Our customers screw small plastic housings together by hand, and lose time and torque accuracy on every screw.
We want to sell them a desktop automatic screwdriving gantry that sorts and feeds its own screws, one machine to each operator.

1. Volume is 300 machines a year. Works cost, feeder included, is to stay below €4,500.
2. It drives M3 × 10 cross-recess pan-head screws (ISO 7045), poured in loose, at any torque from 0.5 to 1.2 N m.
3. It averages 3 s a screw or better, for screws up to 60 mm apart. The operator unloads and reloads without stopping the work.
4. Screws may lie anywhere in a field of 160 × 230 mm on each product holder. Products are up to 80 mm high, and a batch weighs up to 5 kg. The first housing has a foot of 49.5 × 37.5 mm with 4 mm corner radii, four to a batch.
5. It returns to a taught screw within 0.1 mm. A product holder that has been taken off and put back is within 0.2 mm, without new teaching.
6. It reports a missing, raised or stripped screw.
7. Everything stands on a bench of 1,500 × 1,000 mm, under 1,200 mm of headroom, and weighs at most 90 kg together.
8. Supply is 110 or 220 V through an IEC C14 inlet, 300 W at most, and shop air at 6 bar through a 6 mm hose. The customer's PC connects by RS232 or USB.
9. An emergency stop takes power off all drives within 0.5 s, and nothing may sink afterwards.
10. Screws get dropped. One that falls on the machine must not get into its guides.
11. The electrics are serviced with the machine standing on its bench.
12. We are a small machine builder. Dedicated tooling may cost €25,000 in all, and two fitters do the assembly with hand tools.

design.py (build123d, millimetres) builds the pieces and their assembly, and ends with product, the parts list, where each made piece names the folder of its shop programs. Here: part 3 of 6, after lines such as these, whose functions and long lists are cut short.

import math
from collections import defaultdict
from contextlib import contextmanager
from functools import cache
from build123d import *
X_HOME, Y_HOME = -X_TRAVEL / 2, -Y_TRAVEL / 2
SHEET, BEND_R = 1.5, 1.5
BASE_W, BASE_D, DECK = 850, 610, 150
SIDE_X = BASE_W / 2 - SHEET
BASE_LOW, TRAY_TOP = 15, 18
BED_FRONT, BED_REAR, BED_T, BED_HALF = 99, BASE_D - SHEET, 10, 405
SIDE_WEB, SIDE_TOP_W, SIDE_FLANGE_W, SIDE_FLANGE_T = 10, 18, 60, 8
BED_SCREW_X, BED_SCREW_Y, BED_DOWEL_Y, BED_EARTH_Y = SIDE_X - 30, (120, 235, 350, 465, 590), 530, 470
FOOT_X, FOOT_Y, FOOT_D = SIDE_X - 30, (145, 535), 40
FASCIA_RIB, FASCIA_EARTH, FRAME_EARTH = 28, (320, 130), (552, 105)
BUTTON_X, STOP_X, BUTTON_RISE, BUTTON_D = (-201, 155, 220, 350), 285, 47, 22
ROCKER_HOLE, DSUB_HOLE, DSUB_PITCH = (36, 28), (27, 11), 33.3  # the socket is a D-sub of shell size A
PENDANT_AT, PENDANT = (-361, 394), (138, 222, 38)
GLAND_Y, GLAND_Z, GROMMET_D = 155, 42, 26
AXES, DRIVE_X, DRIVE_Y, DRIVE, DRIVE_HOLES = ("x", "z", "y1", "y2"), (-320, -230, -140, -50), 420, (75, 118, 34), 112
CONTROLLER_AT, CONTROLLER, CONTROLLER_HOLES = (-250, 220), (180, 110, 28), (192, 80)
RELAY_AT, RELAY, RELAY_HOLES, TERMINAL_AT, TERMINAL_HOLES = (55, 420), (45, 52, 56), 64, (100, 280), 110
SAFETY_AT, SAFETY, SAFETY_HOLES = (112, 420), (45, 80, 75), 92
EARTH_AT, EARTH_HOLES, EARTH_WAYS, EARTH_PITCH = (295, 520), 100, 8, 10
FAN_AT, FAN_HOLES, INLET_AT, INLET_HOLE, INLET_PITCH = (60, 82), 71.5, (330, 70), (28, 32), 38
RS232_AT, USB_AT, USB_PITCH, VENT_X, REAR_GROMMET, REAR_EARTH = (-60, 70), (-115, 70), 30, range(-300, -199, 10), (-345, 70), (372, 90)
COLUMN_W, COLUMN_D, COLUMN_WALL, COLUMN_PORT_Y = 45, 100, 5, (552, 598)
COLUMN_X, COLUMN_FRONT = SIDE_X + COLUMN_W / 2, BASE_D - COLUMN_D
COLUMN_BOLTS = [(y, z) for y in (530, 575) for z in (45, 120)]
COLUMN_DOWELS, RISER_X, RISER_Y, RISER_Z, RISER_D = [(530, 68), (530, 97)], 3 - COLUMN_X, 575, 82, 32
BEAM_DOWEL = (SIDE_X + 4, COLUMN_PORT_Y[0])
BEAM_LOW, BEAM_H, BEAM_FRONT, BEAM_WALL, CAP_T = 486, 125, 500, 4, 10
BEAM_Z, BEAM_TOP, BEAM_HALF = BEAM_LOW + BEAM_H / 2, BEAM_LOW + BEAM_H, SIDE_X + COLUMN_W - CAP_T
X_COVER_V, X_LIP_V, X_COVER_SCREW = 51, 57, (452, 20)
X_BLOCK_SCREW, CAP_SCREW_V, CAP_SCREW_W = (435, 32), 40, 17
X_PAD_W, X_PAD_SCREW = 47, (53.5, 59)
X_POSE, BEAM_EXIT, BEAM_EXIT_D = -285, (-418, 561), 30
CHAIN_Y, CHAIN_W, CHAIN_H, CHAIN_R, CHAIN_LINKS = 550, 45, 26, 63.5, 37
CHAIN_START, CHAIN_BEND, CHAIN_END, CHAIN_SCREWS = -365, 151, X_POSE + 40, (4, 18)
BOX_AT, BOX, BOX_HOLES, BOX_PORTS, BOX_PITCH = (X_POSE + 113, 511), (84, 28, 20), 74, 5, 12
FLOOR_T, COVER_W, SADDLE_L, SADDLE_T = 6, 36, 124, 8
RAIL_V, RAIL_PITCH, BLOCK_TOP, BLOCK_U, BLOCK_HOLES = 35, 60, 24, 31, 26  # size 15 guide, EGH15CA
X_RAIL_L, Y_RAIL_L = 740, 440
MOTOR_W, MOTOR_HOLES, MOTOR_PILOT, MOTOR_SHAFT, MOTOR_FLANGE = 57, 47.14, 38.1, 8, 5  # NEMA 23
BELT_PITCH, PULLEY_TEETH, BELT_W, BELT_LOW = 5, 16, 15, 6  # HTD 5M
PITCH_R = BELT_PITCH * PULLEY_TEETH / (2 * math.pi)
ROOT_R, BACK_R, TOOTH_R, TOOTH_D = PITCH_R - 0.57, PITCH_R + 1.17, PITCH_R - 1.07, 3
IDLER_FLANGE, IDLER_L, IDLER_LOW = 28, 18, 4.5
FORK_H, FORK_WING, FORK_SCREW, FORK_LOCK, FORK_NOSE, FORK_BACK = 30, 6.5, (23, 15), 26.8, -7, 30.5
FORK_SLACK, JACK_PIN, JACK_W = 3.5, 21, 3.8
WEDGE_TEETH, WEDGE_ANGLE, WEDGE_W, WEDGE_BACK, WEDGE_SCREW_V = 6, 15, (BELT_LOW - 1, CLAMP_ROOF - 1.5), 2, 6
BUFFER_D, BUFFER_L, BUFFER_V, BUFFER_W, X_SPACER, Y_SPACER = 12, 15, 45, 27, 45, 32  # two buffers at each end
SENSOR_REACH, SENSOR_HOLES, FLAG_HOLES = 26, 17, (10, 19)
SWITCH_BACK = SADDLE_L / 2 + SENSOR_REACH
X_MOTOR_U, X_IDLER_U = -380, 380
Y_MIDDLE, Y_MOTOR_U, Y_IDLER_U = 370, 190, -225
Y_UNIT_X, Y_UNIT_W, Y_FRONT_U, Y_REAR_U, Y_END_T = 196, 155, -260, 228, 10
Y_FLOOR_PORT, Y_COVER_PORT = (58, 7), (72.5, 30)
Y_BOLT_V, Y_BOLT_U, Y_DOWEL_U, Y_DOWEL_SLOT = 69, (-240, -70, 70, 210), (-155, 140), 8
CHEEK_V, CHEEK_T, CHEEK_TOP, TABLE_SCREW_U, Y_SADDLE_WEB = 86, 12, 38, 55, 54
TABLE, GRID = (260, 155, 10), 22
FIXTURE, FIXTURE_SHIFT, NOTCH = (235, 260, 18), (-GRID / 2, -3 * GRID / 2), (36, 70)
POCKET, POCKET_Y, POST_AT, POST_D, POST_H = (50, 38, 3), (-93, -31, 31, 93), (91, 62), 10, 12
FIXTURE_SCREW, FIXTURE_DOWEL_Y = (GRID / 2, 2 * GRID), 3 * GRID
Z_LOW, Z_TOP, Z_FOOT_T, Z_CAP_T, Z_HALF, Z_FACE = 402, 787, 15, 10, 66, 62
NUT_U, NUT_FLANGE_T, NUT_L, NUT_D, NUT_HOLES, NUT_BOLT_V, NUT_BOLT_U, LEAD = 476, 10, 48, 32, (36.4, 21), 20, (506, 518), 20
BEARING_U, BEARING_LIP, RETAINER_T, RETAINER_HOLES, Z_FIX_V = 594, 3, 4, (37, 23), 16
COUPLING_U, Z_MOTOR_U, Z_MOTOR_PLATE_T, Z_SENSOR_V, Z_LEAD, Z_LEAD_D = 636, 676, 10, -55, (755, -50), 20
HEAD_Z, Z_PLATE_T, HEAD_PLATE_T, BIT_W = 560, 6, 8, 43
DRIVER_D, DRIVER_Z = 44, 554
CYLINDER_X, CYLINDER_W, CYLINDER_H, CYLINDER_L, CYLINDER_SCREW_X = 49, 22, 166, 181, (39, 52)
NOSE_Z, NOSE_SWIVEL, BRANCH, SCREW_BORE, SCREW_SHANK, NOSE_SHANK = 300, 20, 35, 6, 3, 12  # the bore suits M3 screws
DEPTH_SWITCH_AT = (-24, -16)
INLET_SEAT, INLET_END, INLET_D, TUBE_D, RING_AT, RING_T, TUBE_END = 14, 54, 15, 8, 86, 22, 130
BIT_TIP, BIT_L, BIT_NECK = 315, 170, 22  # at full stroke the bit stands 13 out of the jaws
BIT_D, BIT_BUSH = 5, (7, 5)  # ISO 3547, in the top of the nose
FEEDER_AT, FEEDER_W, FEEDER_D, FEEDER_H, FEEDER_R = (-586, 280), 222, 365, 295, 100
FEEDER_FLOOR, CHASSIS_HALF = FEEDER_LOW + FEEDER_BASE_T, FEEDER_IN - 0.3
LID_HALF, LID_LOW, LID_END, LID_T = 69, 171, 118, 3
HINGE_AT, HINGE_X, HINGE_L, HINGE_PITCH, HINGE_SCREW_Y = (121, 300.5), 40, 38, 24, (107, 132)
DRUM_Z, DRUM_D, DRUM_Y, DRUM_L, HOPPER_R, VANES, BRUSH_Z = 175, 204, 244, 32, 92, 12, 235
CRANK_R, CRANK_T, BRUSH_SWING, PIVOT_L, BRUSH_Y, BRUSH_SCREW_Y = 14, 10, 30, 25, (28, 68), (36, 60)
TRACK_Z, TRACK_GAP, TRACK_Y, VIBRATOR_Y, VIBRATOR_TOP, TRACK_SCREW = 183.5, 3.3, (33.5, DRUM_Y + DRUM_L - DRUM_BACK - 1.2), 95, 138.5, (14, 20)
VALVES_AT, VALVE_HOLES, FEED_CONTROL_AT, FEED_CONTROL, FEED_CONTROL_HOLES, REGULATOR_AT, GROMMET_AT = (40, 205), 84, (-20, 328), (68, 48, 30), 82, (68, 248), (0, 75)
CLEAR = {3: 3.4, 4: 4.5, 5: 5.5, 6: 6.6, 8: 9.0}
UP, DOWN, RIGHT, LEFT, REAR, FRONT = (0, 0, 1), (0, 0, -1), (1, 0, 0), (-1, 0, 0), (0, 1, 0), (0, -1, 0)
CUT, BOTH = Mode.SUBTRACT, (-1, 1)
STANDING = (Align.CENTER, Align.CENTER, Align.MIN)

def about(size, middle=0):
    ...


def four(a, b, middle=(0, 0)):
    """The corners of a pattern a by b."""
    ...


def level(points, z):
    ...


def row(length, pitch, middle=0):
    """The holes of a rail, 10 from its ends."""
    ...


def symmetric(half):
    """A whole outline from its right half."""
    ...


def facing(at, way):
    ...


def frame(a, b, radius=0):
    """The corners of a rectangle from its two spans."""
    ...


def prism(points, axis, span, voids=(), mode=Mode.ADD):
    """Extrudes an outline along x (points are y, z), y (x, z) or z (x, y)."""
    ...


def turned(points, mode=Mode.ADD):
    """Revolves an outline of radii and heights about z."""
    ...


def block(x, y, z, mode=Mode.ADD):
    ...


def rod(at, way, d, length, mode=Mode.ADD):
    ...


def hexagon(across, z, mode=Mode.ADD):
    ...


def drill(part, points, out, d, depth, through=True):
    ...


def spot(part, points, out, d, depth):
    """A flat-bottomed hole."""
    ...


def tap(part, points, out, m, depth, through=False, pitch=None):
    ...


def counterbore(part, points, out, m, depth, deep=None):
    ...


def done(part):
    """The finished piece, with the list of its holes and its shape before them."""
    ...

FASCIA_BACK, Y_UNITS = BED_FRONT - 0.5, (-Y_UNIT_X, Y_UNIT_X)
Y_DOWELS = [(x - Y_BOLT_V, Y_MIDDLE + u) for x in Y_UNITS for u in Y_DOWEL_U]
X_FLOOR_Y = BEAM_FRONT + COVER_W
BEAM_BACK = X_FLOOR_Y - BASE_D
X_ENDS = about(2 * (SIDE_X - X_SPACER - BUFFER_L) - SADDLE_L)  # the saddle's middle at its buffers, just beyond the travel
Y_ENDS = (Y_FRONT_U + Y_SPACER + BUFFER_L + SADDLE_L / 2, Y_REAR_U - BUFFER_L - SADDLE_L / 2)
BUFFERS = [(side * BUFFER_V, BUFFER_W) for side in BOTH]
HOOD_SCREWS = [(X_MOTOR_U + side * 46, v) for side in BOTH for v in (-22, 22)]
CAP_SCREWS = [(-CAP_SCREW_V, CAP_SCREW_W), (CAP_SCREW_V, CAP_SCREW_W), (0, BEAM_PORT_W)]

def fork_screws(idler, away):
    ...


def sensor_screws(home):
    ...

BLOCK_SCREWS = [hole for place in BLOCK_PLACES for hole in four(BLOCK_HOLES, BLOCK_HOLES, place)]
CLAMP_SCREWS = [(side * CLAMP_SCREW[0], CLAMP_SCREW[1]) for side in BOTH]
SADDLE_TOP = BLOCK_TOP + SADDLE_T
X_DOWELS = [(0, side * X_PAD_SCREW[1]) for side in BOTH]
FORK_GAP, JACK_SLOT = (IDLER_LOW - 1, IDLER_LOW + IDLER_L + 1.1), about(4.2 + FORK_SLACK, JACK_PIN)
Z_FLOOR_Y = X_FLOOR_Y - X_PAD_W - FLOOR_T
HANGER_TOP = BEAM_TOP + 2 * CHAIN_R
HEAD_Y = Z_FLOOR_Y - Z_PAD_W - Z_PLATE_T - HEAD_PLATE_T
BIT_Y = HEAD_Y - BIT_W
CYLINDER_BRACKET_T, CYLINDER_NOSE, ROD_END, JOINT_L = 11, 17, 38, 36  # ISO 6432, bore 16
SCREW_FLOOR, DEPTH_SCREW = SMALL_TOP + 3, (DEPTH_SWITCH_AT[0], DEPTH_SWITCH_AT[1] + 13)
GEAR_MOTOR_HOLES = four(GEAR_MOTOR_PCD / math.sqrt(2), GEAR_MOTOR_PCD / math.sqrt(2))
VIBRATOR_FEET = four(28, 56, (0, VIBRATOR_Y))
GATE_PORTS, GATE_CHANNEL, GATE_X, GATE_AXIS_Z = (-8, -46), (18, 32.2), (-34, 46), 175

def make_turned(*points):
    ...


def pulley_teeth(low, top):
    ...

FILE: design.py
@cache
def make_pulley():
    low, top = BELT_LOW - 1, BELT_LOW + BELT_W + 1
    with BuildPart() as part:
        pulley_teeth(low, top)
        turned([(0, -3.5), (10, -3.5), (10, low - 1), (15, low - 1), (15, low), (0, low)])
        rod((0, 0, top), UP, 30, 1)
        drill(part, [(0, 0, top + 1)], UP, MOTOR_SHAFT, top + 4.5)
        tap(part, [(10, 0, 0.3)], RIGHT, 4, 7, through=True)
    return done(part)


@cache
def make_idler():
    """A toothed idler; its two ball bearings and their sleeve are left plain."""
    with BuildPart() as part:
        pulley_teeth(IDLER_LOW + 1, IDLER_LOW + IDLER_L - 1)
        for z in (IDLER_LOW, IDLER_LOW + IDLER_L - 1):
            rod((0, 0, z), UP, IDLER_FLANGE, 1)
        rod((0, 0, IDLER_LOW), UP, 8.1, IDLER_L, CUT)
    return done(part)


@cache
def make_belt(centres):
    """From the pulley at the origin to the idler on +x."""
    wrap = [90 + (k + 0.5) * 360 / PULLEY_TEETH for k in range(PULLEY_TEETH // 2)]
    teeth = [(BELT_PITCH * (k + 0.5), side * TOOTH_R) for k in range(round(centres / BELT_PITCH)) for side in BOTH]
    teeth += [(x + side * TOOTH_R * math.cos(math.radians(a)), TOOTH_R * math.sin(math.radians(a))) for a in wrap for x, side in ((0, 1), (centres, -1))]
    with BuildPart() as part:
        with BuildSketch(Plane.XY.offset(BELT_LOW)):
            with Locations((centres / 2, 0)):
                SlotCenterToCenter(centres, 2 * BACK_R)
                SlotCenterToCenter(centres, 2 * ROOT_R, mode=CUT)
            with Locations(*teeth):
                Circle(TOOTH_D / 2)
        extrude(amount=BELT_W)
    return done(part)


@cache
def make_home_switch():
    with BuildPart() as part:
        block(about(24), about(13.6), (0, 3))
        block(about(7), about(13.6), (3, 22))
        block(about(7), about(5), (6, 22), CUT)
        drill(part, [(u, 0, 3) for u in about(SENSOR_HOLES)], UP, 3.2, 3)
    return done(part)


@cache
def make_ball_screw():
    """Along z, at its true height; the thread is left plain."""
    low, shoulder = Z_LOW + Z_FOOT_T, BEARING_U + BEARING_LIP
    return make_turned((0, low - 9), (4.5, low - 9), (5, low - 8.5), (5, low - 1), (7, low - 1), (7, low + 2), (8, low + 3), (8, shoulder), (6, shoulder), (6, shoulder + 29), (5, shoulder + 29), (5, COUPLING_U + 14), (0, COUPLING_U + 14))


@cache
def make_ball_nut():
    with BuildPart() as part:
        rod((0, 0, 0), RIGHT, 53, NUT_FLANGE_T)
        block((0, NUT_FLANGE_T), about(60), about(34), Mode.INTERSECT)
        rod((0, 0, 0), RIGHT, NUT_D, NUT_L)
        drill(part, [(0, 0, 0)], LEFT, 16.06, NUT_L)
        drill(part, [(0, v, w) for v, w in four(*NUT_HOLES)], LEFT, CLEAR[4], NUT_FLANGE_T)
    return done(part)


def make_locknut():
    return make_turned((6, 0), (8.5, 0), (8.5, 1), (10, 1), (10, 8), (6, 8))


def make_coupling():
    return make_turned((5, 0), (12.5, 0), (12.5, 11), (11.5, 11), (11.5, 18), (12.5, 18), (12.5, 29), (4, 29), (4, 15), (5, 15))


@cache
def make_drag_chain():
    """Inner and outer link plates in turn, with a cross bar above and below; y is 0 on its middle."""
    low, runs = BEAM_TOP + CHAIN_H / 2, (CHAIN_BEND - CHAIN_START, math.pi * CHAIN_R, CHAIN_BEND - CHAIN_END)
    pins = []
    for k in range(CHAIN_LINKS + 1):
        s = k * sum(runs) / CHAIN_LINKS
        angle = min(max(s - runs[0], 0), runs[1]) / CHAIN_R
        pins.append(Vector(CHAIN_START + min(s, runs[0]) - max(s - runs[0] - runs[1], 0) + CHAIN_R * math.sin(angle), low + CHAIN_R * (1 - math.cos(angle))))
    links = [Location((a + b) / 2, math.degrees(math.atan2((b - a).Y, (b - a).X))) for a, b in zip(pins, pins[1:])]
    pitch, half = (pins[1] - pins[0]).length, CHAIN_W / 2
    with BuildPart() as part:
        for side in BOTH:
            for first, inside, high in ((0, half - 2.5, CHAIN_H), (1, half - 4.5, CHAIN_H - 0.4)):
                with BuildSketch(Plane.XZ.offset(side * inside)):
                    with Locations(*links[first::2]):
                        SlotCenterToCenter(pitch - 1, high)
                    if not first:
                        with Locations(*pins[1:-1]):
                            Circle(3, mode=CUT)
                extrude(amount=side * (2.5 + first))
        with BuildSketch(Plane.XZ):
            with Locations(*links[1:-1]):
                with Locations((0, CHAIN_H / 2 - 1.6), (0, 1.6 - CHAIN_H / 2)):
                    Rectangle(pitch - 12, 2.4)
        extrude(amount=half - 1.5, both=True)
        for x, z in ((CHAIN_START, BEAM_TOP), (CHAIN_END, HANGER_TOP)):  # end brackets
            block((x - 3, x + 25), about(CHAIN_W - 2), (z, z + 3))
        drill(part, [(x + step, 0, z + 3) for x, z in ((CHAIN_START, BEAM_TOP), (CHAIN_END, HANGER_TOP)) for step in CHAIN_SCREWS], UP, CLEAR[4], 3)
    return done(part)


@cache
def make_driver_body():
    """z is 0 where the body meets its collar."""
    r = DRIVER_D / 2
    with BuildPart() as part:
        with BuildSketch(Plane.XZ):
            with BuildLine():
                Polyline((16, 197), (14.5, 199), (14.5, 207), (0, 207), (0, 0), (r, 0), (r, 58))
                Spline((r, 58), (r + 0.7, 90), (r + 1.5, 130), (r + 1, 172), (r - 1.5, 189), (16, 197))
            make_face()
        revolve(axis=Axis.Z)
        rod((0, -14, 194), FRONT, 15, 8)  # the reversing button
        with BuildSketch(Plane((0, 0, 155), x_dir=UP, z_dir=(0.8, -0.6, 0)).offset(18)):
            SlotOverall(38, 9)  # the speed slide
        extrude(amount=7)
    return done(part)


@cache
def make_driver_lever():
    with BuildPart() as part:
        prism([(-8.5, 157, 1), (-8.5, 70, 7), (8.5, 70, 7), (8.5, 157, 1)], "y", (-28, -24))
        block(about(8), (-24, -20), (146, 156))
        add(make_driver_body(), mode=CUT)
    return done(part)


def make_driver_collar():
    return make_turned((0, 0), (21.5, 0), (22, -6), (26, -24), (25, -28), (22, -30), (0, -30))


def make_driver_gearcase():
    return make_turned((0, -30), (14.5, -30), (14.5, -56), (9.1, -56), (9.1, -40), (0, -40))


@cache
def make_driver_torque_ring():
    with BuildPart() as part:
        turned([(9.1, -56), (15, -56), (15, -82), (13.5, -84), (5.55, -84), (5.55, -78), (9.1, -78)])
        with Locations((0, 0, -84)):
            with PolarLocations(15.6, 16):  # flutes for the fingers
                Cylinder(1.3, 25, align=STANDING, mode=CUT)
    return done(part)


def make_driver_cord_guard():
    """The cord's keyed plug, with its coupling ring and ribbed sleeve."""
    ribs = [(8 - (z - 217) / 40 - deep, z + step) for z in range(250, 290, 8) for deep, step in ((0, 0), (0.8, 0), (0.8, 2), (0, 2))]
    return make_turned((0, 207), (12, 207), (12, 217), (8, 217), *ribs, (6, 294), (0, 294))


@cache
def make_driver_spindle():
    bottom = BIT_TIP + BIT_L - 24 - DRIVER_Z
    with BuildPart() as part:
        turned([(0, -40.05), (9, -40.05), (9, -77.95), (5.5, -77.95), (5.5, bottom), (0, bottom)])
        hexagon(6.35, (bottom, bottom + 24), CUT)  # ISO 1173 F 6.3 socket
        with Locations((0, 3.95, bottom + 14.5)):  # the quick chuck's ball
            Sphere(1.5)
    return done(part)


@cache
def make_bit():
    with BuildPart() as part:
        turned([(0, 0), (0.4, 0), (1.5, 2.5), (1.5, BIT_NECK), (BIT_D / 2, BIT_NECK + 3), (BIT_D / 2, BIT_L - 34), (0, BIT_L - 34)])
        hexagon(6.35, (BIT_L - 34, BIT_L))  # ISO 1173 E 6.3, with the groove for the chuck's ball
        turned([(2.35, BIT_L - 10), (2.35, BIT_L - 9), (4, BIT_L - 7.2), (4, BIT_L - 11.8)], CUT)
    return done(part)


@cache
def make_cylinder():
    """z is 0 on the shoulder of its nose."""
    with BuildPart() as part:
        turned([(3.03, -CYLINDER_NOSE), (8, -CYLINDER_NOSE), (8, 0), (11.5, 0), (11.5, 20), (10, 20), (10, CYLINDER_L - 14), (11.5, CYLINDER_L - 14), (11.5, CYLINDER_L), (0, CYLINDER_L),
                (0, CYLINDER_L - 16), (8, CYLINDER_L - 16), (8, 28), (3.03, 28)])
        for span in ((0, 20), (CYLINDER_L - 14, CYLINDER_L)):
            block(about(12), (-12, -10), span, CUT)
        tap(part, [(0, -10, z) for z in (10, CYLINDER_L - 7)], FRONT, 5, 5, through=True)
    return done(part)


def make_piston_rod():
    return make_turned((0, -ROD_END), (3, -ROD_END), (3, CYLINDER_L - 28), (7.97, CYLINDER_L - 28), (7.97, CYLINDER_L - 16), (0, CYLINDER_L - 16))


@cache
def make_floating_joint():
    with BuildPart() as part:
        turned([(0, -8), (3, -8), (3, 0), (6, 0), (6, 5), (4, 5), (4, 8), (8, 8), (8, 20), (0, 20)])
        hexagon(10, (20, JOINT_L))
        tap(part, [(0, 0, JOINT_L)], UP, 6, 12, through=True)
    return done(part)


@cache
def make_throttle():
    """An M5 throttle elbow; the tube leaves toward +y."""
    with BuildPart() as part:
        turned([(0, -3.5), (2.5, -3.5), (2.5, 0), (5.5, 0), (5.5, 2), (4, 2), (4, 13), (5.5, 13), (5.5, 15), (3, 15), (3, 19), (4.5, 19), (4.5, 24), (0, 24)])
    return done(part)


@cache
def make_throttle_socket():
    with BuildPart() as part:
        rod((0, 0, 2), UP, 13, 11)
        rod((0, 0, 7.5), REAR, 10, 12)
        rod((0, 9, 7.5), REAR, 14, 17)
        rod((0, 26, 7.5), REAR, 11, 4)
        add(make_throttle(), mode=CUT)
        rod((0, 14, 7.5), REAR, 6, 16, CUT)
    return done(part)


@cache
def make_reed_switch():
    with BuildPart() as part:
        rod((0, 0, -3), UP, 21.4, 6)
        block(about(7), (9, 16), about(22))
        rod((0, 0, -11), UP, 20, 22, CUT)
        block(about(22), (-11, 0), about(6), CUT)
    return done(part)


@cache
def make_depth_switch():
    """The carriage's upper edge uncovers it when the screw is home; the origin is under its sensing face."""
    with BuildPart() as part:
        block(about(12), (-6, 22), (0, 12))
        counterbore(part, [(0, DEPTH_SCREW[1] - DEPTH_SWITCH_AT[1], 12)], UP, 3, 12, 4.5)
    return done(part)


def make_damper():
    return make_turned((0, -28), (5, -28), (5, 26), (1.53, 26), (1.53, 20), (3.5, 20), (3.5, 2), (0, 2))


def make_damper_plunger():
    return make_turned((0, 10), (3.45, 10), (3.45, 20), (1.5, 20), (1.5, 35), (4.5, 35), (4.5, 43), (0, 43))


@cache
def make_shoulder_screw(length):
    """ISO 7379, 8 mm; z is 0 under its head."""
    with BuildPart() as part:
        turned([(0, -length - 11), (3, -length - 11), (3, -length), (3.99, -length), (3.99, 0), (6.5, 0), (6.5, 5.5), (0, 5.5)])
        hexagon(4, (2, 5.5), CUT)
    return done(part)


@cache
def make_ring_sensor():
    with BuildPart() as part:
        prism([(-20, -20, 19.5), (34, -20), (56, -14, 3), (56, 14, 3), (34, 20), (-20, 20, 19.5)], "z", (0, RING_T))
        prism(frame((22, 48), about(18), 2), "z", (RING_T - 1, RING_T), mode=CUT)
        rod((56, 0, RING_T / 2), RIGHT, 9, 5)
        rod((0, 0, 0), UP, 28, RING_T, CUT)
        drill(part, [(x, -20, RING_T / 2) for x in (20, 30)], FRONT, 3.5, 40)  # its mounting holes
        spot(part, [(44, -17.5, 15)], FRONT, 4, 3)  # its trimmer
    return done(part)


def make_sensor_bush():
    return make_turned((TUBE_D / 2 - 0.02, 0), (14, 0), (14, RING_T), (6.5, RING_T), (6.5, RING_T + 10), (TUBE_D / 2 - 0.02, RING_T + 10))


def make_button():
    r = BUTTON_D / 2
    return make_turned((0, -32), (8, -32), (8, -20), (r, -20), (r, 0), (13, 0), (13, 1), (11, 2.5), (9.3, 2.5), (9.3, 1.8), (8.8, 1.8), (8.8, 2.6), (0, 3))


def make_stop_button():
    r = BUTTON_D / 2
    return make_turned((0, -44), (10, -44), (10, -16), (r, -16), (r, 0), (14, 0), (14, 8), (10, 8), (10, 13), (18, 14), (18, 22, 3), (0, 25))


def make_buzzer():
    r = BUTTON_D / 2
    return make_turned((0, -26), (r, -26), (r, 0), (12, 0), (12, 2, 1), (2, 2), (2, 0), (0, 0))


@cache
def make_rocker_frame():
    with BuildPart() as part:
        prism(frame(about(41), about(33), 1.5), "z", (0, 2.5))
        block(about(ROCKER_HOLE[0]), about(ROCKER_HOLE[1]), (-22, 0))
        for side in BOTH:  # a springy catch at each end
            edge = ROCKER_HOLE[0] / 2
            prism([(side * edge, -SHEET), (side * (edge + 0.5), -SHEET), (side * edge, -8)], "y", about(12))
            block((side * (edge - 1), side * (edge - 2.2)), about(ROCKER_HOLE[1]), (-19, 0), CUT)
        block(about(24), about(20), (-2, 2.5), CUT)
    return done(part)


@cache
def make_rocker():
    with BuildPart() as part:
        prism([(-12, -2), (12, -2), (12, 8), (0, 4.5), (-12, 3.5)], "y", about(20))
    return done(part)

@cache
def make_socket(less=0):
    """A D-sub socket whose flange lies behind the panel; z is 0 on the panel's face."""
    wide, narrow = 12.6 - less / 2, 11.2 - less / 2
    with BuildPart() as part:
        prism(frame(about(39.2 - less), about(12.5), 1), "z", (-SHEET - 4, -SHEET))
        prism([(-wide, 4, 2), (-narrow, -4, 2), (narrow, -4, 2), (wide, 4, 2)], "z", (-12, 4.5))
        tap(part, [(x, 0, -SHEET) for x in about(DSUB_PITCH - less)], UP, 3, 4, through=True)
    return done(part)


@cache
def make_jack_post():
    with BuildPart() as part:
        hexagon(4.8, (0, 4.5))
        rod((0, 0, 0), DOWN, 3, 5.5)
    return done(part)


@cache
def make_plug():
    with BuildPart() as part:
        prism(symmetric([(22, 5), (22, 26, 3), (8, 44, 2)]), "y", about(18))
        rod((0, 0, 44), UP, 11, 6)
        prism([(-13.4, 4.7, 2.6), (-11.8, -4.7, 2.6), (11.8, -4.7, 2.6), (13.4, 4.7, 2.6)], "z", (0.2, 5))
        prism([(-12.57, 3.98, 2), (-11.18, -3.98, 2), (11.18, -3.98, 2), (12.57, 3.98, 2)], "z", (0, 4.5), mode=CUT)
        for x in about(DSUB_PITCH):  # thumb screws
            rod((x, 0, 5), UP, 6, 38)
    return done(part)


@cache
def make_pendant():
    width, depth, high = PENDANT
    with BuildPart() as part:
        prism(frame(about(width), about(depth), 8), "z", (0, high))
        fillet(part.edges().group_by(Axis.Z)[-1], 3)
        block(about(width - 18), (-depth / 2 + 20, 24), (high - 1, high), CUT)
        with BuildSketch(Plane.XY.offset(high)):
            with Locations((0, 68)):
                with GridLocations(20, 20, 6, 3):
                    RectangleRounded(15, 14, 2)
        extrude(amount=1)
        prism(symmetric([(22, -depth / 2), (22, -depth / 2 - 22, 3), (8, -depth / 2 - 38, 2)]), "z", about(17, high / 2))  # its plug
        for x in about(DSUB_PITCH):  # thumb screws
            rod((x, -depth / 2, high / 2), FRONT, 6, 38)
    return done(part)


@cache
def make_pendant_screen():
    with BuildPart() as part:
        block(about(PENDANT[0] - 18), (-PENDANT[1] / 2 + 20, 24), (PENDANT[2] - 1, PENDANT[2]))
    return done(part)


@cache
def make_supply(size, holes):
    """A closed supply with slots in its lid, and its terminals at the rear."""
    width, depth, high = size
    with BuildPart() as part:
        block(about(width), about(depth), (0, high))
        block(about(width - 4), (depth / 2 - 16, depth / 2), (18, high), CUT)
        with Locations((0, depth / 2 - 8, 18)):
            with GridLocations(9.5, 0, int(width // 13), 1):
                Cylinder(3, 2.5, align=STANDING)
        with Locations((0, -8, high)):
            with GridLocations(0, 14, 1, int(depth // 18)):
                Box(width - 24, 4, 2, mode=CUT)
        tap(part, level(four(*holes), 0), DOWN, 3, 6, through=True)
    return done(part)


@cache
def make_stepper_drive():
    width, depth, high = DRIVE
    with BuildPart() as part:
        block(about(width), about(depth), (0, 3))
        block((-width / 2, width / 2 - 12), about(depth - 18), (3, high))
        for y, length in ((-26, 32), (24, 32)):  # signal plug and power plug
            block((width / 2 - 12, width / 2), about(length, y), (12, 27))
        with Locations((-14, 0, high)):
            with GridLocations(7, 0, 6, 1):
                Box(4, depth, 12, mode=CUT)
        drill(part, [(0, y, 3) for y in about(DRIVE_HOLES)], UP, CLEAR[3], 3)
    return done(part)


@cache
def make_cased_unit(size, ears, m=3, plugs=0):
    """An electrical unit in a case, with ears for its screws and a row of plugs along its rear edge."""
    width, depth, high = size
    with BuildPart() as part:
        prism(frame(about(width), about(depth), 2), "z", (0, high))
        for x, y in ears:
            block(about(max(width, 2 * abs(x) + 10)) if abs(x) > width / 2 else about(14, x), about(14, y) if abs(x) > width / 2 else about(2 * abs(y) + 10), (0, 3))
        if plugs:
            with Locations((0, depth / 2 - 8, high)):
                with GridLocations((width - 4) / plugs, 0, plugs, 1):
                    Box((width - 4) / plugs - 4, 10, 8, align=STANDING)
        drill(part, level(ears, 3), UP, CLEAR[m], 3)
    return done(part)


def make_controller():
    return make_cased_unit(CONTROLLER, tuple(four(*CONTROLLER_HOLES)), plugs=8)


def make_stop_relay():
    return make_cased_unit(RELAY, tuple((0, y) for y in about(RELAY_HOLES)), plugs=4)


def make_safety_relay():
    return make_cased_unit(SAFETY, tuple((0, y) for y in about(SAFETY_HOLES)), plugs=4)


def make_feeder_controller():
    return make_cased_unit(FEED_CONTROL, tuple((x, 0) for x in about(FEED_CONTROL_HOLES)), 4, 3)


EARTH_WAY_X, BOX_PORT_X = ([pitch * (k - (count - 1) / 2) for k in range(count)] for pitch, count in ((EARTH_PITCH, EARTH_WAYS), (BOX_PITCH, BOX_PORTS)))


@cache
def make_earth_bar():
    """Each wire has a hole and a screw of its own."""
    with BuildPart() as part:
        block(about(EARTH_HOLES + 10), about(10), (0, 3))
        block(about(EARTH_WAYS * EARTH_PITCH + 2), about(10), (3, 12))
        for x in EARTH_WAY_X:
            rod((x, 0, 12), UP, 7, 2.5)
        drill(part, [(x, 5, 7) for x in EARTH_WAY_X], REAR, 3, 10)
        drill(part, [(x, 0, 3) for x in about(EARTH_HOLES)], UP, CLEAR[4], 3)
    return done(part)


@cache
def make_sensor_box():
    """Gathers the carriage's small leads, each on a keyed M8 plug, into one cable."""
    length, width, high = BOX
    with BuildPart() as part:
        prism(frame(about(length), about(width), 3), "z", (0, 3))
        prism(frame(about(length - 20), about(width), 3), "z", (3, high))
        tap(part, [(x, 0, high) for x in BOX_PORT_X], UP, 8, 7, through=True, pitch=1)
        drill(part, [(x, 0, 3) for x in about(BOX_HOLES)], UP, CLEAR[4], 3)
    return done(part)


def make_sensor_plug():
    return make_turned((0, -6), (4, -6), (4, 0), (5, 0), (5, 7), (4.5, 7), (4.5, 16), (2.5, 22), (0, 22))


def make_motor_connector():
    """A keyed plug in its cable socket, under their coupling ring; the lead runs along z. Drawn as one piece"""
    return make_turned((3, -24), (5, -24), (6.5, -16), (6.5, -5), (7.5, -5), (7.5, 5), (6.5, 5), (6.5, 16), (5, 24), (3, 24))


@cache
def make_cable_tie(width, high, radius):
    """Drawn round its bundle, which runs along z."""
    with BuildPart() as part:
        prism(frame(about(width + 2.4), about(high + 2.4), radius + 1.2), "z", about(3.6), [frame(about(width), about(high), radius)])
        block(about(5), (-high / 2 - 5, -high / 2 - 0.6), about(5))
    return done(part)


def make_gate_sensor():
    return make_turned((0, 0), (2.5, 0), (2.5, 26), (2, 26), (2, 36), (0, 36))


@cache
def make_terminal_strip():
    with BuildPart() as part:
        block(about(24), about(TERMINAL_HOLES + 10), (0, 3))
        block(about(24), about(TERMINAL_HOLES - 10), (3, 18))
        with Locations((0, 0, 18)):
            with GridLocations(0, 9.8, 1, 10):
                Box(24, 8, 12, mode=CUT)
        drill(part, [(0, y, 3) for y in about(TERMINAL_HOLES)], UP, CLEAR[3], 3)
    return done(part)


@cache
def make_earth_lug():
    with BuildPart() as part:
        rod((0, 0, 0), UP, 8, 1)
        block(about(4), (-8, 0), (0, 1))
        rod((0, -6, 2.5), FRONT, 4.6, 8)
        rod((0, 0, 0), UP, 4.3, 1, CUT)
    return done(part)


def make_earth_stud():
    return make_turned((0, 0), (2, 0), (2, 11.5), (1.55, 12), (0, 12))


def make_clinch_nut():
    return make_turned((1.5, -0.9), (2.1, -0.9), (2.1, 0), (3.15, 0), (3.15, 1.5), (1.5, 1.5))


@cache
def make_fan():
    with BuildPart() as part:
        prism(frame(about(80), about(80), 4), "z", (-25, 0))
        rod((0, 0, 0), DOWN, 76, 25, CUT)
        rod((0, 0, -1), DOWN, 32, 22)
        with PolarLocations(27, 7):
            with Locations(Location((0, 0, -12), (50, 0, 0))):
                Box(25, 20, 1.2)
        tap(part, level(four(FAN_HOLES, FAN_HOLES), 0), UP, 4, 12, through=True)
    return done(part)


@cache
def make_panel_socket(body, opening, pitch):
    """A mains inlet or USB socket with tapped ears behind the panel."""
    with BuildPart() as part:
        prism(frame(about(pitch + 8), about(body[1] + 2), 3), "z", (-SHEET - 5, -SHEET))
        prism(frame(about(body[0]), about(body[1]), 2), "z", (-body[2], 0))
        block(about(opening[0]), about(opening[1]), (-14, 0), CUT)
        tap(part, [(x, 0, -SHEET) for x in about(pitch)], UP, 3, 5, through=True)
    return done(part)


@cache
def make_gland():
    with BuildPart() as part:
        turned([(4.5, -8), (8, -8), (8, 0), (7.6, 0), (7.6, 5.5), (10.6, 5.5), (10.6, 19), (7.6, 25), (4.5, 25)])
        hexagon(19, (0, 3.5))
        rod((0, 0, 0), UP, 9, 4, CUT)
    return done(part)


def make_grommet(hole=GROMMET_D, wall=SHEET, lining=3):
    r = hole / 2
    return make_turned((r - lining, -wall - 2.5), (r + 0.5, -wall - 2.5), (r + 1.2, -wall), (r, -wall), (r, 0), (r + 2.5, 0), (r + 2.5, 2.5), (r - lining, 2.5))


@cache
def make_gear_motor():
    with BuildPart() as part:
        turned([(3.03, 6), (6, 6), (6, 0), (18.5, 0), (18.5, -24), (16.5, -24), (16.5, -54), (0, -54), (0, -9), (5.1, -9), (5.1, -4), (3.03, -4)])
        tap(part, level(GEAR_MOTOR_HOLES, 0), UP, 3, 6, through=True)
    return done(part)


@cache
def make_gear_motor_shaft():
    with BuildPart() as part:
        turned([(0, -8.95), (5, -8.95), (5, -4.05), (3, -4.05), (3, 20.5), (2.5, 21), (0, 21)])
        block((2.5, 4), about(8), (9, 21), CUT)
    return done(part)


@cache
def make_brush():
    with BuildPart() as part:
        block(about(10), BRUSH_Y, (-27, -19))
        block(about(5), (BRUSH_Y[0] + 1, BRUSH_Y[1] - 1), (TRACK_Z + 3 - BRUSH_Z, -27))  # 0.6 over the heads of screws that hang right
        tap(part, [(0, y, -19) for y in BRUSH_SCREW_Y], UP, 3, 7, through=True)
    return done(part)


@cache
def make_vibrator():
    """A counterweight, two slanted leaf springs, a coil and the table."""
    high = VIBRATOR_TOP - FEEDER_FLOOR
    with BuildPart() as part:
        block(about(44), about(80), (0, 48))
        block(about(44), about(76), (high - 14, high))
        for y in (-38, 28):
            prism([(y, 48), (y + 2, 48), (y + 10, high - 14), (y + 8, high - 14)], "x", about(36))
        block(about(34), about(36), (48, high - 22))
        tap(part, [(x, y - VIBRATOR_Y, 0) for x, y in VIBRATOR_FEET], DOWN, 4, 10, through=True)
        tap(part, level(four(2 * TRACK_SCREW[0], 2 * TRACK_SCREW[1]), high), UP, 4, 9, through=True)
    return done(part)


@cache
def make_gate_cylinder():
    with BuildPart() as part:
        turned([(2.03, 9), (4, 9), (4, 0), (7, 0), (7, -52), (0, -52), (0, -36), (5, -36), (5, -15), (2.03, -15)])
        for z in GATE_PORTS:
            block((6, 7), about(14), about(10, z), CUT)
        tap(part, [(6, 0, z) for z in GATE_PORTS], RIGHT, 5, 3.6, through=True)
    return done(part)


def make_gate_piston():
    return make_turned((0, -36), (4.97, -36), (4.97, -30), (2, -30), (2, 21), (0, 21))


def make_air_fitting():
    return make_turned((1, -3), (2.5, -3), (2.5, 0), (4, 0), (4, 14), (2, 14), (2, 3), (1, 3))


@cache
def make_tube_fitting():
    with BuildPart() as part:
        turned([(0, -6), (6, -6), (6, 0), (7, 0), (7, 20), (0, 20)])
        hexagon(15, (0, 6))
        rod((0, 0, -6), UP, TUBE_D, 26, CUT)
    return done(part)


@cache
def make_bulkhead():
    with BuildPart() as part:
        turned([(3, -16), (7, -16), (7, 6), (6, 6), (6, 15), (3, 15)])
        hexagon(17, (0, 5))
        rod((0, 0, 0), UP, 6, 6, CUT)
    return done(part)


@cache
def make_valve_bank():
    with BuildPart() as part:
        block(about(VALVE_HOLES + 10), about(30), (0, 3))
        block(about(66), about(56), (0, 18))
        for x in (-20, 0, 20):
            block(about(18, x), (-28, 30), (18, 44))
            block(about(15, x), (30, 58), (20, 44))  # the coil
        drill(part, [(x, 0, 3) for x in about(VALVE_HOLES)], UP, CLEAR[4], 3)
    return done(part)


@cache
def make_regulator():
    """z is 0 at its ports, y on its axis."""
    with BuildPart() as part:
        turned([(0, -82), (8, -82), (16, -68), (16, -20), (14, -20), (14, 48, 3), (0, 48)])
        block(about(40), (-24, 20), about(40))
        block(about(62), (-24, -21), about(16))
        drill(part, [(x, -21, 0) for x in about(52)], REAR, CLEAR[4], 3)
    return done(part)


@cache
def make_hinge_leaf(moving):
    """The origin is on the hinge's pin."""
    seat_z = FEEDER_H + LID_T * moving - HINGE_AT[1]
    with BuildPart() as part:
        if moving:
            block(about(HINGE_L), (-20, -3.2), (seat_z, seat_z + SHEET))
            block(about(HINGE_L / 2 - 0.2), (-4, 0), (seat_z, seat_z + SHEET))
            rod((0.1 - HINGE_L / 4, 0, 0), RIGHT, 5.4, HINGE_L / 2 - 0.2)
            rod((-HINGE_L / 2, 0, 0), RIGHT, 2.6, HINGE_L, CUT)
        else:
            block(about(HINGE_L), (0, 17), (seat_z, seat_z + SHEET))
            for side in BOTH:
                block((side * HINGE_L / 4, side * HINGE_L / 2), (0, SHEET), (seat_z, 0))
                rod((side * HINGE_L / 4, 0, 0), (side, 0, 0), 5.4, HINGE_L / 4)
            rod((-HINGE_L / 2, 0, 0), RIGHT, 2.5, HINGE_L)
        drill(part, [(x, HINGE_SCREW_Y[not moving] - HINGE_AT[0], seat_z) for x in about(HINGE_PITCH)], DOWN, CLEAR[3], SHEET)
    return done(part)


def make_catch():
    return make_turned((0, -5), (1.5, -5), (1.5, 0), (8, 0), (8, 4, 1.5), (0, 5))


# ---------------------------------------------------------------- where each copy goes, in the order of assembly

places, bodies, joins, order = defaultdict(list), {"frame": []}, [], [[]]
joints, stops, loops, couples, drives, springs = [], [], [], [], [], []
# Screws on the moving axes, in shafts and on the vibrator go in with medium threadlocker.


def listed(vector):
    return [round(v, 4) + 0 for v in vector]


class Site:
    """A set of axes on one body, in which pieces are put."""

    def __init__(self, axes=Location(), body="frame"):
        self.axes, self.body = axes, body

    def on(self, body=None, axes=Location()):
        return Site(self.axes * axes, body or self.body)

    def point(self, *at):
        return listed((self.axes * Pos(*at)).position)

    def way(self, way):
        return listed(Plane(self.axes).from_local_coords(way) - self.axes.position)

    def copy(self, name, at=Location(), body=None):
        places[name].append(self.axes * at)
        bodies.setdefault(body or self.body, []).append(copy := f"{name}-{len(places[name])}")
        return copy

    def step(self, copies, way=UP, travel=60, **words):
        order[-1].append({"put": list(copies), **(words or {"from": self.way(way), "travel": travel})})
        return copies[0] if len(copies) == 1 else copies

    def put(self, name, *ats, way=UP, travel=60, **words):
        return self.step([self.copy(name, at) for at in ats or [Location()]], way, travel, **words)

    def unit(self, parts, at=Location(), way=UP, travel=60):
        """The parts of one bought unit, each with its body."""
        return self.step([self.copy(name, at, body) for name, body in parts.items()], way, travel)

    def screw(self, kind, m, length, points, out=UP, travel=0):
        return self.put(f"{kind} screw M{m}x{length}", *[facing(at, out) for at in points], way=out, travel=travel or length + 1)

    def screw_rails(self, m, length, points, covered, shifts):
        """The screws of a guide; its blocks are pushed along it, each by its shift, for the holes that they cover."""
        self.screw("Cap", m, length, [at for at in points if not covered(*at)])
        self.screw("Cap", m, length, [at for at in points if covered(*at)])
        order[-1][-1]["aside"] = {copy: self.way(shift) for copy, shift in shifts.items()}

    @contextmanager
    def group(self, name, way=UP, travel=80, **words):
        order.append([])
        yield
        steps = order.pop()
        order[-1].append({"group": name, "steps": steps})
        self.step([f"@{name}"], way, travel, **words)

    def joint(self, name, kind, at, axis, span=None, **words):
        joints.append({"name": name, "type": kind, "on": self.body, "moves": name, "at": self.point(*at), "axis": self.way(axis), **({"range": list(span)} if span else {}), **words})


def axes(origin, x, z):
    return Plane(origin, x_dir=x, z_dir=z).location


def join(kind, first, *others):
    joins.extend([first, other, kind] for other in others)


def stop(joint, at, *between):
    stops.append({"joint": joint, "at": at, "between": list(between)})


def drive(joint, by, rated, peak, speed, **words):
    drives.append({"joint": joint, "by": list(by), "rated": rated, "peak": peak, "speed": speed, **words})


def buffer(site, name, spacer=None, length=0):
    """A buffer that is struck along its axis, on its spacer if it has one."""
    if spacer:
        site.put(spacer, travel=10)
    return site.put(name, Pos(0, 0, length), travel=10)


def belt_axis(site, floor, name, saddle, rail, motor, idler, home, pose, ends):
    """Rails, motor, idler, belt, home switch and saddle of X, Y1 or Y2, on their floor; gives the saddle."""
    away, moving, rotor, wheel = 1 if idler > motor else -1, site.on(name, Pos(pose, 0, 0)), f"{name} motor", f"{name} idler"
    guides = [site.step([site.copy(f"{saddle[0]} rail", Pos(0, side * RAIL_V, 0)), *[moving.copy("Guide block", Pos(u, side * RAIL_V, 0)) for u in about(2 * BLOCK_U)]]) for side in BOTH]
    site.screw_rails(4, 12, [(u, side * RAIL_V, 7.2) for u in row(rail, RAIL_PITCH) for side in BOTH], lambda u, v, w: abs(u - pose) < SADDLE_L / 2 + 2,
                     {copy: (SADDLE_L + 10, 0, 0) for guide in guides for copy in guide[1:]})
    with site.group(f"{name} motor with its pulley", DOWN, 110):
        stepper = site.unit({"Stepper": None, "Stepper rotor": rotor}, Pos(motor, 0, -FLOOR_T))
        pulley = site.on(rotor).put("Pulley", Pos(motor, 0, 0))
        site.on(rotor).screw("Set", 4, 6, [(motor + MOTOR_SHAFT / 2 + 5.5, 0, 0.3)], RIGHT)
    site.screw("Cap", 4, 10, level(four(MOTOR_HOLES, MOTOR_HOLES, (motor, 0)), -FLOOR_T - MOTOR_FLANGE), DOWN)
    fork = site.on(axes=Pos(idler, 0, 0) * Rot(0, 0, 90 - 90 * away))
    join("press", floor, fork.put("Dowel 4x12", Pos(JACK_PIN, 0, -FLOOR_T), travel=20))
    fork.put("Idler fork")
    roller, _ = fork.step([fork.copy("Idler", body=wheel), fork.copy("Idler sleeve", Pos(0, 0, FORK_GAP[0]))], LEFT, 40)
    belt = site.put(f"{saddle[0]} belt", Pos(motor, 0, 0) * Rot(0, 0, 90 - 90 * away), in_place="wound")  # endless: it goes into the fork round the idler, before the axle
    fork.put("Dowel 5x30", travel=40)
    fork.screw("Set", 3, 4, [(FORK_NOSE + 0.5, 0, FORK_LOCK)], LEFT)
    fork.screw("Set", 4, 8, [(JACK_PIN + 2 + 8, 0, JACK_W)], RIGHT)
    site.put("Washer M4", *[Pos(u, v, FORK_WING) for u, v in fork_screws(idler, away)], travel=30)
    site.screw("Cap", 4, 12, level(fork_screws(idler, away), FORK_WING + 0.8))
    wedge = moving.put("Belt wedge", travel=30)
    moving.put("Belt clamp", travel=30)
    moving.screw("Cap", 3, 12, [(0, WEDGE_SCREW_V, BLOCK_TOP)])
    site.put("Home switch", Pos(home - SWITCH_BACK, RAIL_V, 0))
    site.screw("Button", 3, 8, level(sensor_screws(home), 3))
    with site.group(f"{name} saddle"):
        slider = moving.put(saddle)
        moving.put("Home flag", Pos(-SADDLE_L / 2, RAIL_V, SADDLE_TOP), way=LEFT)
        moving.screw("Button", 3, 6, [(-SADDLE_L / 2 - SHEET, RAIL_V - v, SADDLE_TOP - SADDLE_T / 2) for v in FLAG_HOLES], LEFT)
    moving.screw("Cap", 4, 8, level(BLOCK_SCREWS, SADDLE_TOP - 4.4))
    moving.screw("Cap", 4, 12, level(CLAMP_SCREWS, SADDLE_TOP - 4.4))
    site.joint(name, "slide", (pose, 0, BLOCK_TOP / 2), RIGHT, [end - pose for end in ends])
    site.joint(rotor, "hinge", (motor, 0, 0), UP)
    site.joint(wheel, "hinge", (idler, 0, IDLER_LOW + IDLER_L / 2), UP)
    couples.append({"follows": rotor, "drive": name, "ratio": -360 / (BELT_PITCH * PULLEY_TEETH), "between": [pulley, wedge], "belt": belt})
    couples.append({"follows": wheel, "drive": rotor, "between": [roller, pulley], "belt": belt})
    drive(name, stepper, 100, round(2000 / PITCH_R), 800)  # 2 N m holding, 1.3 N m up to 300 mm/s and 0.7 N m at top speed
    return slider


def through_panel(site, name, at, nut="Panel nut"):
    """A round fitting from the front of a panel, and its nut from behind."""
    spot_site = site.on(axes=at)
    spot_site.put(name)
    spot_site.put(nut, Pos(0, 0, -SHEET - 4), way=DOWN, travel=45)


def earth_point(at, sheet=None):
    """A lug on a toothed washer: under a nut on a stud that is clinched into the sheet, or under a screw."""
    site = world.on(axes=at)
    if sheet:
        join("press", sheet, site.put("Earth stud", Pos(0, 0, -SHEET), way=DOWN, travel=15))
    site.put("Toothed washer", travel=20)
    site.put("Earth lug", Pos(0, 0, 0.5), travel=20)
    if sheet:
        site.put("Nut M4", Pos(0, 0, 1.5), travel=20)
    else:
        site.screw("Button", 4, 8, [(0, 0, 1.5)])


def throttle(site, at):
    join("press", *site.on(axes=at).unit({"Throttle": None, "Throttle socket": None}, travel=15))  # the banjo is captive and swivels stiffly on its O-rings


def d_sub(site, at, name="D-sub socket", less=0):
    spot_site = site.on(axes=at)
    socket = spot_site.put(name, way=DOWN, travel=20)
    spot_site.put("Jack post", *[Pos(x, 0, 0) for x in about(DSUB_PITCH - less)], travel=10)
    return socket


world = Site()
FEEDER = Pos(*FEEDER_AT, 0)
X_AXES = axes((0, X_FLOOR_Y, BEAM_Z), RIGHT, FRONT)
Y_AXES = {name: axes((x, Y_MIDDLE, DECK + FLOOR_T), REAR, UP) for name, x in zip(("y1", "y2"), Y_UNITS)}
Z_AXES = axes((X_POSE, Z_FLOOR_Y, 0), UP, FRONT)
HEAD_AXES = axes((X_POSE, HEAD_Y, HEAD_Z), RIGHT, FRONT)
NOSE_AXES = Pos(X_POSE, BIT_Y, NOSE_Z) * Rot(0, 0, NOSE_SWIVEL)
BRANCH_AXES = NOSE_AXES * Rot(BRANCH, 0, 0)
RING_AXES = BRANCH_AXES * Pos(0, 0, RING_AT) * Rot(0, 0, -NOSE_SWIVEL)
EARTHS = {
    "bed": axes((Y_UNIT_X, BED_EARTH_Y, DECK - BED_T), FRONT, DOWN),
    "fascia": axes((FASCIA_EARTH[0], FASCIA_BACK, FASCIA_EARTH[1]), LEFT, REAR),
    "rear": axes((REAR_EARTH[0], BED_REAR, REAR_EARTH[1]), RIGHT, FRONT),
    "frame": axes((SIDE_X - SIDE_WEB, *FRAME_EARTH), FRONT, LEFT),
}


def build_frame():
    bed = world.put("Bed", Pos(0, 0, DECK - BED_T))
    join("press", bed, *world.put("Dowel 5x16", *[Pos(x, y, DECK - BED_T) for x, y in Y_DOWELS], travel=20))
    join("press", bed, *world.put("Dowel 4x12", *[Pos(side * BED_SCREW_X, BED_DOWEL_Y, DECK - BED_T - 6) for side in BOTH], way=DOWN, travel=20))
    earth_point(EARTHS["bed"])
    sides = [world.put(name, Pos(side * SIDE_X, 0, 0), way=DOWN, travel=15) for name, side in (("Left side", -1), ("Right side", 1))]
    heads = [(side * BED_SCREW_X, y, DECK - BED_T - SIDE_FLANGE_T - 1) for side in BOTH for y in BED_SCREW_Y]
    world.put("Washer M5", *[Pos(*at) for at in heads], way=DOWN, travel=10)
    world.screw("Cap", 5, 14, heads, DOWN)
    world.put("Foot", *[Pos(side * FOOT_X, y, TRAY_TOP) for side in BOTH for y in FOOT_Y], way=DOWN, travel=20)
    join("snap", sides[0], world.put("Side grommet", facing((SIDE_WEB - SIDE_X, RISER_Y, RISER_Z), RIGHT), way=RIGHT, travel=20))
    earth_point(EARTHS["frame"])
    for name, side, member in zip(("Left column", "Right column"), BOTH, sides):
        out = (side, 0, 0)
        join("press", member, *world.put("Dowel 6x14", *[facing((side * (SIDE_X - 9), y, z), out) for y, z in COLUMN_DOWELS], way=out, travel=20))
        column = world.put(name, Pos(side * COLUMN_X, 0, 0), way=out)
        join("press", column, world.put("Dowel 4x12", Pos(side * BEAM_DOWEL[0], BEAM_DOWEL[1], BEAM_LOW - 8), travel=20))
        world.screw("Cap", 8, 16, [(side * (SIDE_X + COLUMN_WALL), y, z) for y, z in COLUMN_BOLTS], out)
    world.put("Cable gland", facing((-SIDE_X, GLAND_Y, GLAND_Z), LEFT), way=LEFT, travel=15)


def build_y_unit(name, shift):
    site = Site(Y_AXES[name])
    with site.group(f"{name} unit", UP, 100):
        slider = belt_axis(site, site.put("Y channel"), name, "Y saddle", Y_RAIL_L, Y_MOTOR_U, Y_IDLER_U, Y_HOME, Y_HOME, Y_ENDS)
    site.screw("Cap", 4, 14, [(u, side * Y_BOLT_V, 0) for u in Y_BOLT_U for side in BOTH])
    site.put("Y cover")
    for u, turn, limit, spacer in ((Y_FRONT_U, 180, Y_ENDS[0], ("Y spacer", Y_SPACER)), (Y_REAR_U, 0, Y_ENDS[1], ())):
        end = site.on(axes=Pos(u, 0, 0) * Rot(0, 0, turn))
        with end.group(f"{name} {'front' if turn else 'rear'} plate with its buffers", RIGHT, 55):
            end.put("Y end plate")
            for at in BUFFERS:
                stop(name, limit - Y_HOME, slider, buffer(end.on(axes=axes((0, *at), REAR, LEFT)), "Buffer", *spacer))
        end.screw("Cap", 4, 12, [(Y_END_T - 4.4, side * Y_FLOOR_PORT[0], Y_FLOOR_PORT[1]) for side in BOTH], RIGHT)
        end.screw("Cap", 3, 12, [(Y_END_T - 3.4, side * Y_COVER_PORT[0], Y_COVER_PORT[1]) for side in BOTH], RIGHT)
    table = Site(Pos(*site.point(Y_HOME, 0, CHEEK_TOP)), name)
    plate = table.put("Table")
    table.screw("Cap", 5, 14, level(four(2 * CHEEK_V, 2 * TABLE_SCREW_U), TABLE[2] - 5.4))
    join("press", plate, *table.put("Dowel 5x16", *[Pos(shift, side * FIXTURE_DOWEL_Y, 1) for side in BOTH], travel=20))
    top = table.on(axes=Pos(shift, 0, TABLE[2]))
    join("press", top.put("Fixture"), *top.put("Fixture post", *[Pos(x, y, FIXTURE[2]) for x, y in four(2 * POST_AT[0], 2 * POST_AT[1])], travel=20))
    top.screw("Cap", 5, 16, level(four(2 * FIXTURE_SCREW[0], 2 * FIXTURE_SCREW[1]), FIXTURE[2] - POCKET[2] - 7))


def build_beam():
    site = Site(X_AXES)
    beam = site.put("Beam", way=REAR)
    join("snap", beam, world.put("Riser grommet", Pos(RISER_X, RISER_Y, BEAM_LOW + BEAM_WALL), path=[[0, 0, 14], [-60, 0, 0]]))
    join("snap", beam, world.put("Beam grommet", Pos(*BEAM_EXIT, BEAM_TOP), travel=15))
    world.screw("Cap", 8, 20, [(side * COLUMN_X, y, BEAM_LOW + BEAM_WALL) for side in BOTH for y in COLUMN_PORT_Y])
    slider = belt_axis(site, beam, "x", "X saddle", X_RAIL_L, X_MOTOR_U, X_IDLER_U, X_HOME, X_POSE, X_ENDS)
    join("press", slider, *site.on("x").put("Dowel 4x12", *[Pos(X_POSE + u, v, X_PAD_W - 7) for u, v in X_DOWELS], travel=20))
    site.put("Motor hood", Pos(X_MOTOR_U, 0, BEAM_BACK), way=DOWN)
    site.screw("Button", 3, 5, level(HOOD_SCREWS, BEAM_BACK - SHEET), DOWN)
    for turn, limit in zip((180, 0), X_ENDS):
        end = site.on(axes=Rot(0, 0, turn))
        with end.group(f"{'left' if turn else 'right'} end block with its buffers"):
            end.put("Beam end block")
            for at in BUFFERS:
                stop("x", limit - X_POSE, slider, buffer(end.on(axes=axes((SIDE_X, *at), REAR, LEFT)), "Buffer", "X spacer", X_SPACER))
        end.screw("Cap", 5, 16, [(X_BLOCK_SCREW[0], side * X_BLOCK_SCREW[1], 10) for side in BOTH])
        end.put("Beam cap", Pos(BEAM_HALF, 0, 0), way=RIGHT, travel=20)
        end.screw("Cap", 5, 14, [(BEAM_HALF + CAP_T - 5.4, v, w) for v, w in CAP_SCREWS], RIGHT)
    site.put("X cover", Pos(0, 0, COVER_W - 2))
    site.screw("Button", 4, 8, level(four(2 * X_COVER_SCREW[0], 2 * X_COVER_SCREW[1]), COVER_W))
